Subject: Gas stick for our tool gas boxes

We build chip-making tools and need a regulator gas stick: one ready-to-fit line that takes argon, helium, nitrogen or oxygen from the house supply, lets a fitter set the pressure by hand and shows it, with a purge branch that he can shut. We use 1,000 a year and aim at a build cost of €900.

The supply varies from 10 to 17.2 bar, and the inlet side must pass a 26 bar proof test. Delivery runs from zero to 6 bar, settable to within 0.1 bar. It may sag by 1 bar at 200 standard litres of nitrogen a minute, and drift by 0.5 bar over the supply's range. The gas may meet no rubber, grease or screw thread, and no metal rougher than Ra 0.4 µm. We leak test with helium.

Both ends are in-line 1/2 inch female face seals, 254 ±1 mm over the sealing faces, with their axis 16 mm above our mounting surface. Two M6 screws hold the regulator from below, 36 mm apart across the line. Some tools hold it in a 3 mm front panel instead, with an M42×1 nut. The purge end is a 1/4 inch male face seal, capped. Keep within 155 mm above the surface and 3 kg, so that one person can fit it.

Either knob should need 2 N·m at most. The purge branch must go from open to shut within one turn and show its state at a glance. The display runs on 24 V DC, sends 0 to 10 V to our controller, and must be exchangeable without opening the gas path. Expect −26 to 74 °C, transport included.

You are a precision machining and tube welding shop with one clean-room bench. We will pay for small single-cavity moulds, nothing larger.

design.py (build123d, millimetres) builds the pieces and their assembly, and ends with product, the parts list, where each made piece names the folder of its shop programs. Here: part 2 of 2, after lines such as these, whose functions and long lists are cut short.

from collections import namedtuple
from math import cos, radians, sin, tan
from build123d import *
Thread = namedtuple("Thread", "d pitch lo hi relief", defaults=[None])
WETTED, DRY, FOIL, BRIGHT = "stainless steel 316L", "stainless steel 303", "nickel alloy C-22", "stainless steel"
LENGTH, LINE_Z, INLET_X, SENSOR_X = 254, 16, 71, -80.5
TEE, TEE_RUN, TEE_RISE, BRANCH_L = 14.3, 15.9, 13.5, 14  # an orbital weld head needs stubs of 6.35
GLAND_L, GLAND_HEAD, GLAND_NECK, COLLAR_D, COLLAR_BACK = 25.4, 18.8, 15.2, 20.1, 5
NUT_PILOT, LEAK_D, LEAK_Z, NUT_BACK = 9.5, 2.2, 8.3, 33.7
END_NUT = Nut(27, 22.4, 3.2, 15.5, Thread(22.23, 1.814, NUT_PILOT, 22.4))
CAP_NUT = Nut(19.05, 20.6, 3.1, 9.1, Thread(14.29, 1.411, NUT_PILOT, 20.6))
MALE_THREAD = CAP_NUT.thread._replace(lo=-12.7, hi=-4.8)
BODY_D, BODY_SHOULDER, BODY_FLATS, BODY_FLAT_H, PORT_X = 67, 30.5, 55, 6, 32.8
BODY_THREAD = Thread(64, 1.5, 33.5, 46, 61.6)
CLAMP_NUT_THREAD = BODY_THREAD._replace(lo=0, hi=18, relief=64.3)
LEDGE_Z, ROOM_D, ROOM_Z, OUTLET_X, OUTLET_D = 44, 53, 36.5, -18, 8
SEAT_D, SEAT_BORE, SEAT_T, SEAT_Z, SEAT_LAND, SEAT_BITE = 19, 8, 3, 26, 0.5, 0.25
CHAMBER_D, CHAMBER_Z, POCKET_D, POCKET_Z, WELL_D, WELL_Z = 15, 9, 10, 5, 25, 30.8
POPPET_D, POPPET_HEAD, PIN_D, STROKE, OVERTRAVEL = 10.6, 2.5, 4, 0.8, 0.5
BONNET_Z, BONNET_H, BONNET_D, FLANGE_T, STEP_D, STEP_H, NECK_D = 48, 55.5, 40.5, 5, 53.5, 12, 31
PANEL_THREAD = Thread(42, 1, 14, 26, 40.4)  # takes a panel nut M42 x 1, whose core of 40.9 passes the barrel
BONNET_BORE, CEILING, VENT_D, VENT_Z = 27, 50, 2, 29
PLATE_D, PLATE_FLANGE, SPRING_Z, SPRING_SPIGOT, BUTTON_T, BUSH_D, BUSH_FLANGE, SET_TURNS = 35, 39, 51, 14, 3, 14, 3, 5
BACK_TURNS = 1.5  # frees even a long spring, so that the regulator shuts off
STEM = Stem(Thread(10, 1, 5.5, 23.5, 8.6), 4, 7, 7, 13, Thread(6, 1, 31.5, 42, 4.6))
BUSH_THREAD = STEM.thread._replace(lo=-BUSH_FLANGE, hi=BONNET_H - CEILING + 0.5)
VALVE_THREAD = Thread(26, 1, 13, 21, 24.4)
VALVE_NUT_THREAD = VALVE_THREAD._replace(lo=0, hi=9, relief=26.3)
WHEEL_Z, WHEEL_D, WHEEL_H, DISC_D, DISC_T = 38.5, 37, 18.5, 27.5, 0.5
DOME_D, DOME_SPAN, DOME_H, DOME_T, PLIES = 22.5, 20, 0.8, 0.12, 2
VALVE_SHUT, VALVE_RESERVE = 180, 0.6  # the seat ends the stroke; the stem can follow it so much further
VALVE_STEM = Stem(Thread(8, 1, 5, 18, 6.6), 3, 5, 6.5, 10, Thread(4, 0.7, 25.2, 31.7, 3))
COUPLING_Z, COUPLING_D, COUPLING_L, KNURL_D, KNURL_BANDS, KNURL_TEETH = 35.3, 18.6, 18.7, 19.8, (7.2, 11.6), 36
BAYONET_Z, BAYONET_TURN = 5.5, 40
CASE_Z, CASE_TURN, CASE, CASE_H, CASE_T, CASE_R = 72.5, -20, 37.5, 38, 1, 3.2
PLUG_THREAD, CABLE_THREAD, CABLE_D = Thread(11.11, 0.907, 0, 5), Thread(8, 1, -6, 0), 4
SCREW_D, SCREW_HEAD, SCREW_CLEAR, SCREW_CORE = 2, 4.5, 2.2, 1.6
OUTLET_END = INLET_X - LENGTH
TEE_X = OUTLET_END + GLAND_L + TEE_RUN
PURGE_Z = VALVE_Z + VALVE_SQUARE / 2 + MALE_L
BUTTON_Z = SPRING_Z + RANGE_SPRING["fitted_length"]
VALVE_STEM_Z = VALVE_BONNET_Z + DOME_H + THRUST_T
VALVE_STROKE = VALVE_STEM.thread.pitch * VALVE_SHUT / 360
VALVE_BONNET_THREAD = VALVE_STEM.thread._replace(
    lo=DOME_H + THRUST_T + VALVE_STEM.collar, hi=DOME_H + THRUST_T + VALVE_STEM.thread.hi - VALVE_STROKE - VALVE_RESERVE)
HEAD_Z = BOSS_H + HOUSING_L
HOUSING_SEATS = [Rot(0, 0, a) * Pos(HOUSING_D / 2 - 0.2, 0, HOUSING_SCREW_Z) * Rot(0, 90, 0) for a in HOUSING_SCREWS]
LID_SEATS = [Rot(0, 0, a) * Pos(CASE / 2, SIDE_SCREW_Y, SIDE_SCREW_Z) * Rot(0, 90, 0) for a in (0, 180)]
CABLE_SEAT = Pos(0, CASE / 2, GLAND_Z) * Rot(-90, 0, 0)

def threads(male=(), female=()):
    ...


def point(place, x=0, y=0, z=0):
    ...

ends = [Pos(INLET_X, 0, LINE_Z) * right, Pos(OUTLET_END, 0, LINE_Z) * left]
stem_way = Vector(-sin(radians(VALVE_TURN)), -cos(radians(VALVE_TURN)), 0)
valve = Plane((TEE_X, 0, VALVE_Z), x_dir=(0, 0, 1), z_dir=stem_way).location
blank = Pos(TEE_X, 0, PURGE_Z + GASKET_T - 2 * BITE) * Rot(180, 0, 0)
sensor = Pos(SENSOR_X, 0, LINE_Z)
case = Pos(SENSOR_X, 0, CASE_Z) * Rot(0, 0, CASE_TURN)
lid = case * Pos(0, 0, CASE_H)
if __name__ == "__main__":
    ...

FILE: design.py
    made = {
        "Regulator body": (WETTED, BRIGHT, {"threads": threads([BODY_THREAD])}),
        **{name: (WETTED, BRIGHT, {}) for name in (
            "Inlet tube", "Outlet tube", "Link tube", "Branch tube", "Valve stub", "Sensor block", "Tee", "Gland",
            "Blanking plug", "Poppet", "Seat holder", "Sensor housing", "Housing head")},
        "End nut": ("stainless steel 316", BRIGHT, {"threads": threads(female=[END_NUT.thread])}),
        "Cap nut": ("stainless steel 316", BRIGHT, {"threads": threads(female=[CAP_NUT.thread])}),
        "Shipping cap": ("LDPE", "#1488c8 plastic", {"flexible": True}),
        "Male fitting": (WETTED, BRIGHT, {"threads": threads([MALE_THREAD])}),
        "Gasket": ("nickel alloy 200", BRIGHT, {}),
        "Poppet spring": ("stainless steel 316", BRIGHT, {}),
        "Regulator seat": ("PFA", "white plastic", {}),
        "Poppet guide": ("PCTFE", "white plastic", {}),
        "Regulator diaphragm": (FOIL, BRIGHT, {"flexible": True}),
        "Clamp plate": (DRY, BRIGHT, {}),
        "Diaphragm plate": (DRY, BRIGHT, {}),
        "Range spring": ("spring steel", "blackened steel", {}),
        "Spring button": ("bronze CuAl10", "bronze", {}),
        "Bonnet": (DRY, BRIGHT, {"threads": threads([PANEL_THREAD])}),
        "Stem bush": ("bronze CuAl10", "bronze", {"threads": threads(female=[BUSH_THREAD])}),
        "Adjusting stem": (DRY, BRIGHT, {"threads": threads([STEM.thread, STEM.end])}),
        "Clamp nut": (DRY, BRIGHT, {"threads": threads(female=[CLAMP_NUT_THREAD])}),
        "Regulator hub": ("brass C360", "brass", {}),
        "Regulator knob": ("ABS", "#144a9c plastic", {}),
        "Knob cap": ("ABS", "#144a9c plastic", {}),
        "Valve body": (WETTED, BRIGHT, {"threads": threads([VALVE_THREAD]), "set": True}),
        "Valve seat": ("PCTFE", "white plastic", {}),
        "Valve diaphragm": (FOIL, BRIGHT, {"flexible": True}),
        "Valve button": ("polyimide", "brown plastic", {}),
        "Valve bonnet": (DRY, BRIGHT, {"threads": threads(female=[VALVE_BONNET_THREAD])}),
        "Valve stem": ("stainless steel 17-4PH", "silver", {"threads": threads([VALVE_STEM.thread, VALVE_STEM.end])}),
        "Valve nut": (DRY, BRIGHT, {"threads": threads(female=[VALVE_NUT_THREAD])}),
        "Indicator flag": ("aluminium 5052-H32", "aluminium", {}),
        "Valve hub": ("brass C360", "brass", {}),
        "Valve knob": ("ABS", "black plastic", {}),
        "Knob disc": ("PET", "white plastic", {}),
        "Amplifier board": ("FR4", "green plastic", {}),
        "Display case": ("stainless steel 304", "#948d7c paint", {}),
        "Display lid": ("aluminium 6061-T6", "aluminium", {}),
        "Display pane": ("acrylic", "clear", {}),
        "Display board": ("FR4", "green plastic", {}),
    }
    plug_top = CASE_Z - LINE_Z - COUPLING_Z
    nut_travel = NUT_BACK - END_NUT.wall - COLLAR_BACK
    X, Z, NX, NZ, OUT, IN = [1, 0, 0], [0, 0, 1], [-1, 0, 0], [0, 0, -1], list(stem_way), list(-stem_way)
    line = ["Gland-1", "Inlet tube-1", "Regulator body-1", "Outlet tube-1", "Sensor block-1", "Link tube-1", "Tee-1", "Gland-2"]
    branch = ["Tee-1", "Branch tube-1", "Valve stub-1", "Valve body-1", "Male fitting-1"]
    plies = [f"Valve diaphragm-{n + 1}" for n in range(PLIES)]

    cores = [("+24V", "red", 0.03), ("GND", "black", 0.03), ("SIG", "white", 0.001)]
    lead = [(net, *core[1:]) for net, core in zip(("VIN", "GND", "OUT"), cores)]
    inlet, outlet, purge = [INLET_X - 3, 0, LINE_Z], [OUTLET_END + 3, 0, LINE_Z], [TEE_X, 0, PURGE_Z - 3]

    def wires(a, b):
        return [[net, f"{a}.{n}", f"{b}.{n}", f"AWG30 PTFE {colour}", amps] for n, (net, colour, amps) in enumerate(cores, 1)]

    def put(way, travel, *copies):
        return [{"put": [copy], "from": way, "travel": travel} for copy in copies]

    def outward(place):
        return list(place.z_axis.direction)

    product = {
        "name": "Regulator gas stick",
        "yearly": 1000,
        "part_of": "gas box of a chip-making tool",
        "stands": False,
        "mounted": ["Regulator body-1"],
        "pieces": {
            **{name: {"folder": name.lower().replace(" ", "_"), "material": material, "finish": finish, **more}
               for name, (material, finish, more) in made.items()},
            **{name: {"bought": size, "finish": BRIGHT} for name, size in {
                "Retaining clip": "DIN6799 6", "Knob washer": "ISO7089 M6", "Knob locknut": "ISO7040 M6",
                "Stem washer": "ISO7089 M4", "Stem nut": "ISO10511 M4", "Housing screw": "ISO10642 M2x4",
                "Stop nut": "ISO4035 M10x1", "Board nut": "ISO4032 M2",
                "Cable gland nut": "ISO4035 M8x1"}.items()},
            "Lid screw": {"bought": "ultra-low head socket screw M2 x 4", "material": "stainless steel 304", "finish": BRIGHT,
                          "grams": 0.1, "threads": threads([Thread(SCREW_D, 0.4, -4, 0)])},
            "Board screw": {"bought": "low head socket screw M2 x 12", "material": "stainless steel 304", "finish": "blackened steel",
                            "grams": 0.3, "threads": threads([Thread(SCREW_D, 0.4, -12, 0)])},
            "Spacer": {"bought": "round spacer 4 x 2.2 x 6", "material": "PA6", "finish": "white plastic", "grams": 0.1},
            "Sensor cell": {"bought": "weld-in pressure sensor cell 15 x 5, 8 bar absolute, overload 24 bar, burst 80 bar, compensated bridge 5 kohm, 5 V",
                            "material": WETTED, "finish": BRIGHT, "grams": 6},
            "Receptacle": {"bought": "MIL-DTL-26482 weld-mount receptacle 8-4", "material": WETTED, "finish": BRIGHT, "grams": 8},
            "Bayonet plug": {"bought": "MIL-DTL-26482 bayonet plug 8-4", "material": "aluminium 6061-T6", "finish": "nickel", "grams": 12,
                             "threads": threads([PLUG_THREAD._replace(lo=plug_top, hi=plug_top + PLUG_THREAD.hi)])},
            "Jam nut": {"bought": "jam nut 7/16-28 UNEF", "material": "brass C360", "finish": "nickel", "grams": 2,
                        "threads": threads(female=[PLUG_THREAD._replace(hi=3)])},
            "Cable gland": {"bought": "cable gland M8x1 for 3 to 5 mm", "material": "brass C360", "finish": "nickel", "grams": 7,
                            "threads": threads([CABLE_THREAD])},
        },
        "bodies": {
            "frame": ["Regulator body-1"],
            "knob": ["Adjusting stem-1", "Stop nut-1", "Regulator hub-1", "Regulator knob-1", "Knob washer-1", "Knob locknut-1", "Knob cap-1"],
            "button": ["Spring button-1"],
            "plate": ["Diaphragm plate-1", "Regulator diaphragm-1"],  # the diaphragm's rim stays clamped
            "poppet": ["Poppet-1"],
            "wheel": ["Valve stem-1", "Valve hub-1", "Valve knob-1", "Stem washer-1", "Stem nut-1", "Knob disc-1"],
            "dome": ["Valve button-1", *plies],  # the rim stays clamped and the dome flattens
            "blank": ["Cap nut-1", "Blanking plug-1", "Retaining clip-1"],  # the nut turns round the plug
            "inlet nut": ["End nut-1"], "outlet nut": ["End nut-2"],
            "inlet cap": ["Shipping cap-1"], "outlet cap": ["Shipping cap-2"],
        },
        "joins": [
            # Without filler: orbital TIG between tubes; at the bodies' lips the electrode turns inside the bore
            *[[a, b, "weld"] for run in (line, branch) for a, b in zip(run, run[1:])],
            ["Sensor cell-1", "Sensor block-1", "weld"], ["Receptacle-1", "Housing head-1", "weld"],  # laser
            ["Sensor housing-1", "Sensor block-1", "weld"],  # pulsed laser, 0.4 deep, the block in a copper chill
            ["Regulator knob-1", "Regulator hub-1", "overmould"], ["Valve knob-1", "Valve hub-1", "overmould"],
            ["Stem bush-1", "Bonnet-1", "press"], ["Poppet guide-1", "Seat holder-1", "press"], ["Valve body-1", "Valve seat-1", "stake"],
            ["Knob cap-1", "Regulator knob-1", "snap"],
            ["Knob disc-1", "Valve knob-1", "glue"], ["Indicator flag-1", "Valve bonnet-1", "glue"],
            ["Display pane-1", "Display lid-1", "glue"], ["Amplifier board-1", "Sensor cell-1", "solder"],
        ],
        "joints": [
            {"name": "set", "type": "screw", "on": "frame", "moves": "knob", "at": [0, 0, BONNET_Z + CEILING], "axis": NZ,
             "pitch": STEM.thread.pitch, "range": [-360 * BACK_TURNS, 360 * SET_TURNS]},
            {"name": "load", "type": "slide", "on": "frame", "moves": "button", "at": [0, 0, BUTTON_Z], "axis": NZ,
             "range": [0, SET_TURNS * STEM.thread.pitch]},  # backed out, it rises 0.1 more and the spring is free
            {"name": "sense", "type": "slide", "on": "frame", "moves": "plate", "at": [0, 0, BONNET_Z], "axis": NZ,
             "range": [-OVERTRAVEL, STROKE], "holds_by": "load", "after": {"set": 720}},
            {"name": "lift", "type": "slide", "on": "frame", "moves": "poppet", "at": [0, 0, ROOM_Z], "axis": NZ, "range": [0, STROKE]},
            {"name": "purge", "type": "screw", "on": "frame", "moves": "wheel", "at": point(valve, z=WHEEL_Z), "axis": IN,
             "pitch": VALVE_STEM.thread.pitch, "range": [0, VALVE_SHUT]},
            {"name": "shut", "type": "slide", "on": "frame", "moves": "dome", "at": point(valve, z=VALVE_STEM_Z), "axis": IN,
             "range": [0, VALVE_STROKE]},
            {"name": "uncap", "type": "screw", "on": "frame", "moves": "blank", "at": point(blank), "axis": Z,
             "pitch": MALE_THREAD.pitch, "range": [0, 3600], "comes_out": True},  # free after six turns, then lifted
            *[{"name": f"{side} cap", "type": "slide", "on": "frame", "moves": f"{side} cap", "at": point(end),
               "axis": outward(end), "range": [0, 35], "loose": True, "holds_by": [f"Shipping cap-{n}", f"Gland-{n}"]}  # its bead stretches over the collar
              for side, end, n in zip(("inlet", "outlet"), ends, (1, 2))],
            *[{"name": f"{side} nut", "type": "slide", "on": "frame", "moves": f"{side} nut", "at": point(end, z=-NUT_BACK),
               "axis": outward(end), "range": [NUT_BACK - GLAND_L - room, nut_travel], "slack": True}  # it also spins freely
              for side, end, room in zip(("inlet", "outlet"), ends, (INLET_X - GLAND_L - BODY_D / 2, TEE_RUN - TEE / 2))],
        ],
        "followers": [
            {"joint": "load", "between": ["Spring button-1", "Adjusting stem-1"], "toward": -1},
            {"joint": "lift", "between": ["Poppet-1", "Regulator diaphragm-1"], "toward": -1},
            {"joint": "shut", "between": ["Valve button-1", "Valve stem-1"], "toward": -1},
        ],
        "stops": [
            {"joint": "set", "at": -360 * BACK_TURNS, "between": ["Adjusting stem-1", "Stem bush-1"]},
            {"joint": "set", "at": 360 * SET_TURNS, "between": ["Stop nut-1", "Stem bush-1"]},
            {"joint": "sense", "at": -OVERTRAVEL, "between": ["Diaphragm plate-1", "Bonnet-1"]},
            {"joint": "sense", "at": STROKE, "between": ["Diaphragm plate-1", "Clamp plate-1"]},
            {"joint": "purge", "at": 0, "between": ["Valve stem-1", "Valve bonnet-1"]},
            {"joint": "purge", "at": VALVE_SHUT, "between": ["Valve diaphragm-1", "Valve seat-1"]},
        ],
        "bends": [["Regulator diaphragm-1", "Regulator body-1"], ["Regulator diaphragm-1", "Clamp plate-1"],
                  ["Regulator diaphragm-1", "Seat holder-1"], *[[ply, "Valve body-1"] for ply in plies]],
        "springs": [
            {"copy": "Range spring-1", "from": ["plate", [0, 0, SPRING_Z]], "to": ["button", [0, 0, BUTTON_Z]]},
            {"copy": "Poppet spring-1", "from": ["frame", [0, 0, POCKET_Z]], "to": ["poppet", [0, 0, SEAT_Z - POPPET_HEAD]]},
        ],
        "order": [
            {"put": ["Regulator body-1"]},
            {"group": "inlet", "steps": [{"put": ["Gland-1"]}, *put(NX, 40, "Inlet tube-1", "End nut-1")]},
            *put(X, 40, "@inlet"),
            *put(NX, 40, "Outlet tube-1", "Sensor block-1", "Link tube-1", "Tee-1"),
            {"group": "valve", "steps": [{"put": ["Valve body-1"]}, *put(Z, 20, "Male fitting-1"), *put(NZ, 20, "Valve stub-1")]},
            *put(Z, 20, "Branch tube-1", "@valve"),
            *put(NX, 40, "End nut-2", "Gland-2"),
            # Cell, board and leads go on the open boss; the receptacle is soldered above the head, then seated
            *put(Z, 25, "Sensor cell-1", "Amplifier board-1", "Sensor housing-1", "Housing head-1"),
            *[{"put": [f"Housing screw-{n}"], "from": outward(seat), "travel": 8} for n, seat in enumerate(HOUSING_SEATS, 1)],
            *put(Z, 10, "Receptacle-1"),
            {"group": "holder", "steps": [{"put": ["Seat holder-1"]}, *put(Z, 15, "Poppet guide-1")]},
            *put(Z, 50, "Poppet spring-1", "Poppet-1", "Regulator seat-1", "@holder", "Regulator diaphragm-1",
                 "Clamp plate-1", "Diaphragm plate-1", "Range spring-1", "Spring button-1"),
            {"group": "bonnet", "steps": [{"put": ["Bonnet-1"]}, *put(NZ, 90, "Stem bush-1", "Adjusting stem-1")]},
            {"group": "blue knob", "steps": [{"put": ["Regulator knob-1"]}, *put(Z, 30, "Regulator hub-1")]},  # joined in the mould
            *put(Z, 110, "@bonnet", "Clamp nut-1", "Stop nut-1", "@blue knob", "Knob washer-1", "Knob locknut-1", "Knob cap-1"),
            {"group": "valve bonnet", "steps": [{"put": ["Valve bonnet-1"]}, *put(IN, 40, "Valve stem-1", "Valve button-1")]},
            {"group": "black knob", "steps": [{"put": ["Valve knob-1"]}, *put(OUT, 30, "Valve hub-1")]},  # joined in the mould
            *put(OUT, 50, "Valve seat-1", *plies, "@valve bonnet", "Valve nut-1", "Indicator flag-1",
                 "@black knob", "Stem washer-1", "Stem nut-1", "Knob disc-1"),
            {"group": "case", "steps": [
                {"put": ["Display case-1"]}, *put(NZ, 10, "Bayonet plug-1"), *put(Z, 40, "Jam nut-1"),
                *put(outward(case * CABLE_SEAT), 10, "Cable gland-1"),
                {"put": ["Cable gland nut-1"], "path": [list(-7 * Vector(outward(case * CABLE_SEAT))), [0, 0, 40]]}]},
            {"put": ["@case"], "turn": {"at": point(sensor), "axis": Z, "angle": BAYONET_TURN}, "from": Z, "travel": 15},
            {"group": "lid", "steps": [
                {"put": ["Display lid-1"]}, *put(Z, 15, "Board screw-1", "Board screw-2"),
                *put(NZ, 15, "Display pane-1", "Spacer-1", "Spacer-2", "Display board-1", "Board nut-1", "Board nut-2")]},
            *put(Z, 20, "@lid"),
            *[{"put": [f"Lid screw-{n}"], "from": outward(lid * seat), "travel": 8} for n, seat in enumerate(LID_SEATS, 1)],
            {"group": "blank", "steps": [{"put": ["Cap nut-1"]}, *put(NZ, 30, "Blanking plug-1"), *put([0, -1, 0], 15, "Retaining clip-1")]},
            *put(Z, 20, "Gasket-1", "@blank"),
            *put(X, 15, "Shipping cap-1"), *put(NX, 15, "Shipping cap-2"),
        ],
        "harnesses": [
            {"name": "Transducer", "after": "Amplifier board-1",
             "ends": {"amp": {"board": "Amplifier board-1", "ref": "J1", "out": Z},
                      "pins": {"on": "Receptacle-1", "by": "solder", "at": point(sensor, z=HEAD_Z), "out": NZ, "row": X, "pitch": 2}},
             "runs": [["amp", 40, "pins"]], "wires": wires("amp", "pins")},
            {"name": "Display", "after": "@case",
             "ends": {"cups": {"on": "Bayonet plug-1", "by": "solder", "at": point(case, z=PLUG_THREAD.hi), "out": Z, "row": X, "pitch": 2},
                      "j2": {"board": "Display board-1", "ref": "J2"}},
             "runs": [["cups", 50, "j2"]], "wires": wires("cups", "j2")},
            {"name": "Lead", "after": "@case",
             "ends": {"j1": {"board": "Display board-1", "ref": "J1", "fitted_in_place": True},
                      "strip": {"by": "strip", "at": point(case * CABLE_SEAT, z=-9), "along": outward(case * CABLE_SEAT)},
                      "tool": {"by": "open", "at": [-155, 86, 2], "out": X}},
             "holds": {"gland": {"by": "Cable gland-1", "at": point(case * CABLE_SEAT, z=3), "along": outward(case * CABLE_SEAT)}},
             "runs": [["j1", 50, point(case, -8, 0, 14), "strip"], ["strip", 12, "gland", 164, [-76, 56, 79], [-94, 73, 54], [-112, 82, 28], [-136, 86, 5], "tool"]],
             "wires": [[net, f"j1.{n}", f"strip.{n}", f"0.14 mm2 {colour}", amps] for n, (net, colour, amps) in enumerate(lead, 1)],
             "cables": [{"kind": "3x0.14 screened cable grey", "d": CABLE_D, "from": "strip", "to": "tool",
                         "cores": [[net, str(n), str(n), colour, amps] for n, (net, colour, amps) in enumerate(lead, 1)]}]},
        ],
        "spec": {
            "mates": [["End nut-1", "face seal 1/2 female", point(ends[0]), X], ["End nut-2", "face seal 1/2 female", point(ends[1]), NX],
                      ["Male fitting-1", "face seal 1/4 male", [TEE_X, 0, PURGE_Z], Z], ["Gasket-1", "face seal 1/4 gasket"],
                      ["Regulator body-1", "M6"], ["Bonnet-1", "M42x1"]],
            "wetted": [*line, *branch[1:], "Poppet-1", "Poppet spring-1", "Regulator seat-1", "Seat holder-1", "Regulator diaphragm-1",
                       "Poppet guide-1", "Sensor cell-1", "Valve seat-1", "Valve diaphragm-1", "Gasket-1", "Blanking plug-1"],
            "meets": ["Ar", "He", "N2", "O2"], "bar": 17.2, "range_c": [-26, 74], "grams": 2600, "volts": 24, "watts": 0.7,
            "flows": [
                {"of": "nitrogen", "bar": 17.2, "in": inlet, "out": outlet, "open": {"set": 1080, "sense": STROKE}, "shut": {"set": -360 * BACK_TURNS, "sense": 0}},
                {"of": "nitrogen", "bar": 6.9, "in": purge, "out": outlet, "open": {"purge": 0}, "shut": {"purge": VALVE_SHUT}}],
            "loads": [{"in": "Regulator body-1", "bar": 26}, {"in": "Valve body-1", "bar": 241},
                      {"joint": "set", "newton_metres": 2.5}, {"joint": "purge", "newton_metres": 2.5}],
            "work": [{"drive": "set", "by": "hand", "out": "load", "travel": SET_TURNS * STEM.thread.pitch, "newtons": 1000},
                     {"drive": "purge", "by": "hand", "out": "shut", "travel": VALVE_STROKE, "newtons": 900}],  # seat, dome and 17.2 bar
        },
        "show": [
            {"move": {"inlet cap": 35, "outlet cap": 35}, "seconds": 0.8},
            {"move": {"inlet nut": nut_travel, "outlet nut": nut_travel}, "seconds": 0.8},
            {"move": {"purge": VALVE_SHUT}, "seconds": 1.2},
            {"move": {"set": 1080, "sense": STROKE}, "seconds": 2.5},
            {"move": {"sense": 0.3}, "light": True, "seconds": 0.8},
        ],
    }
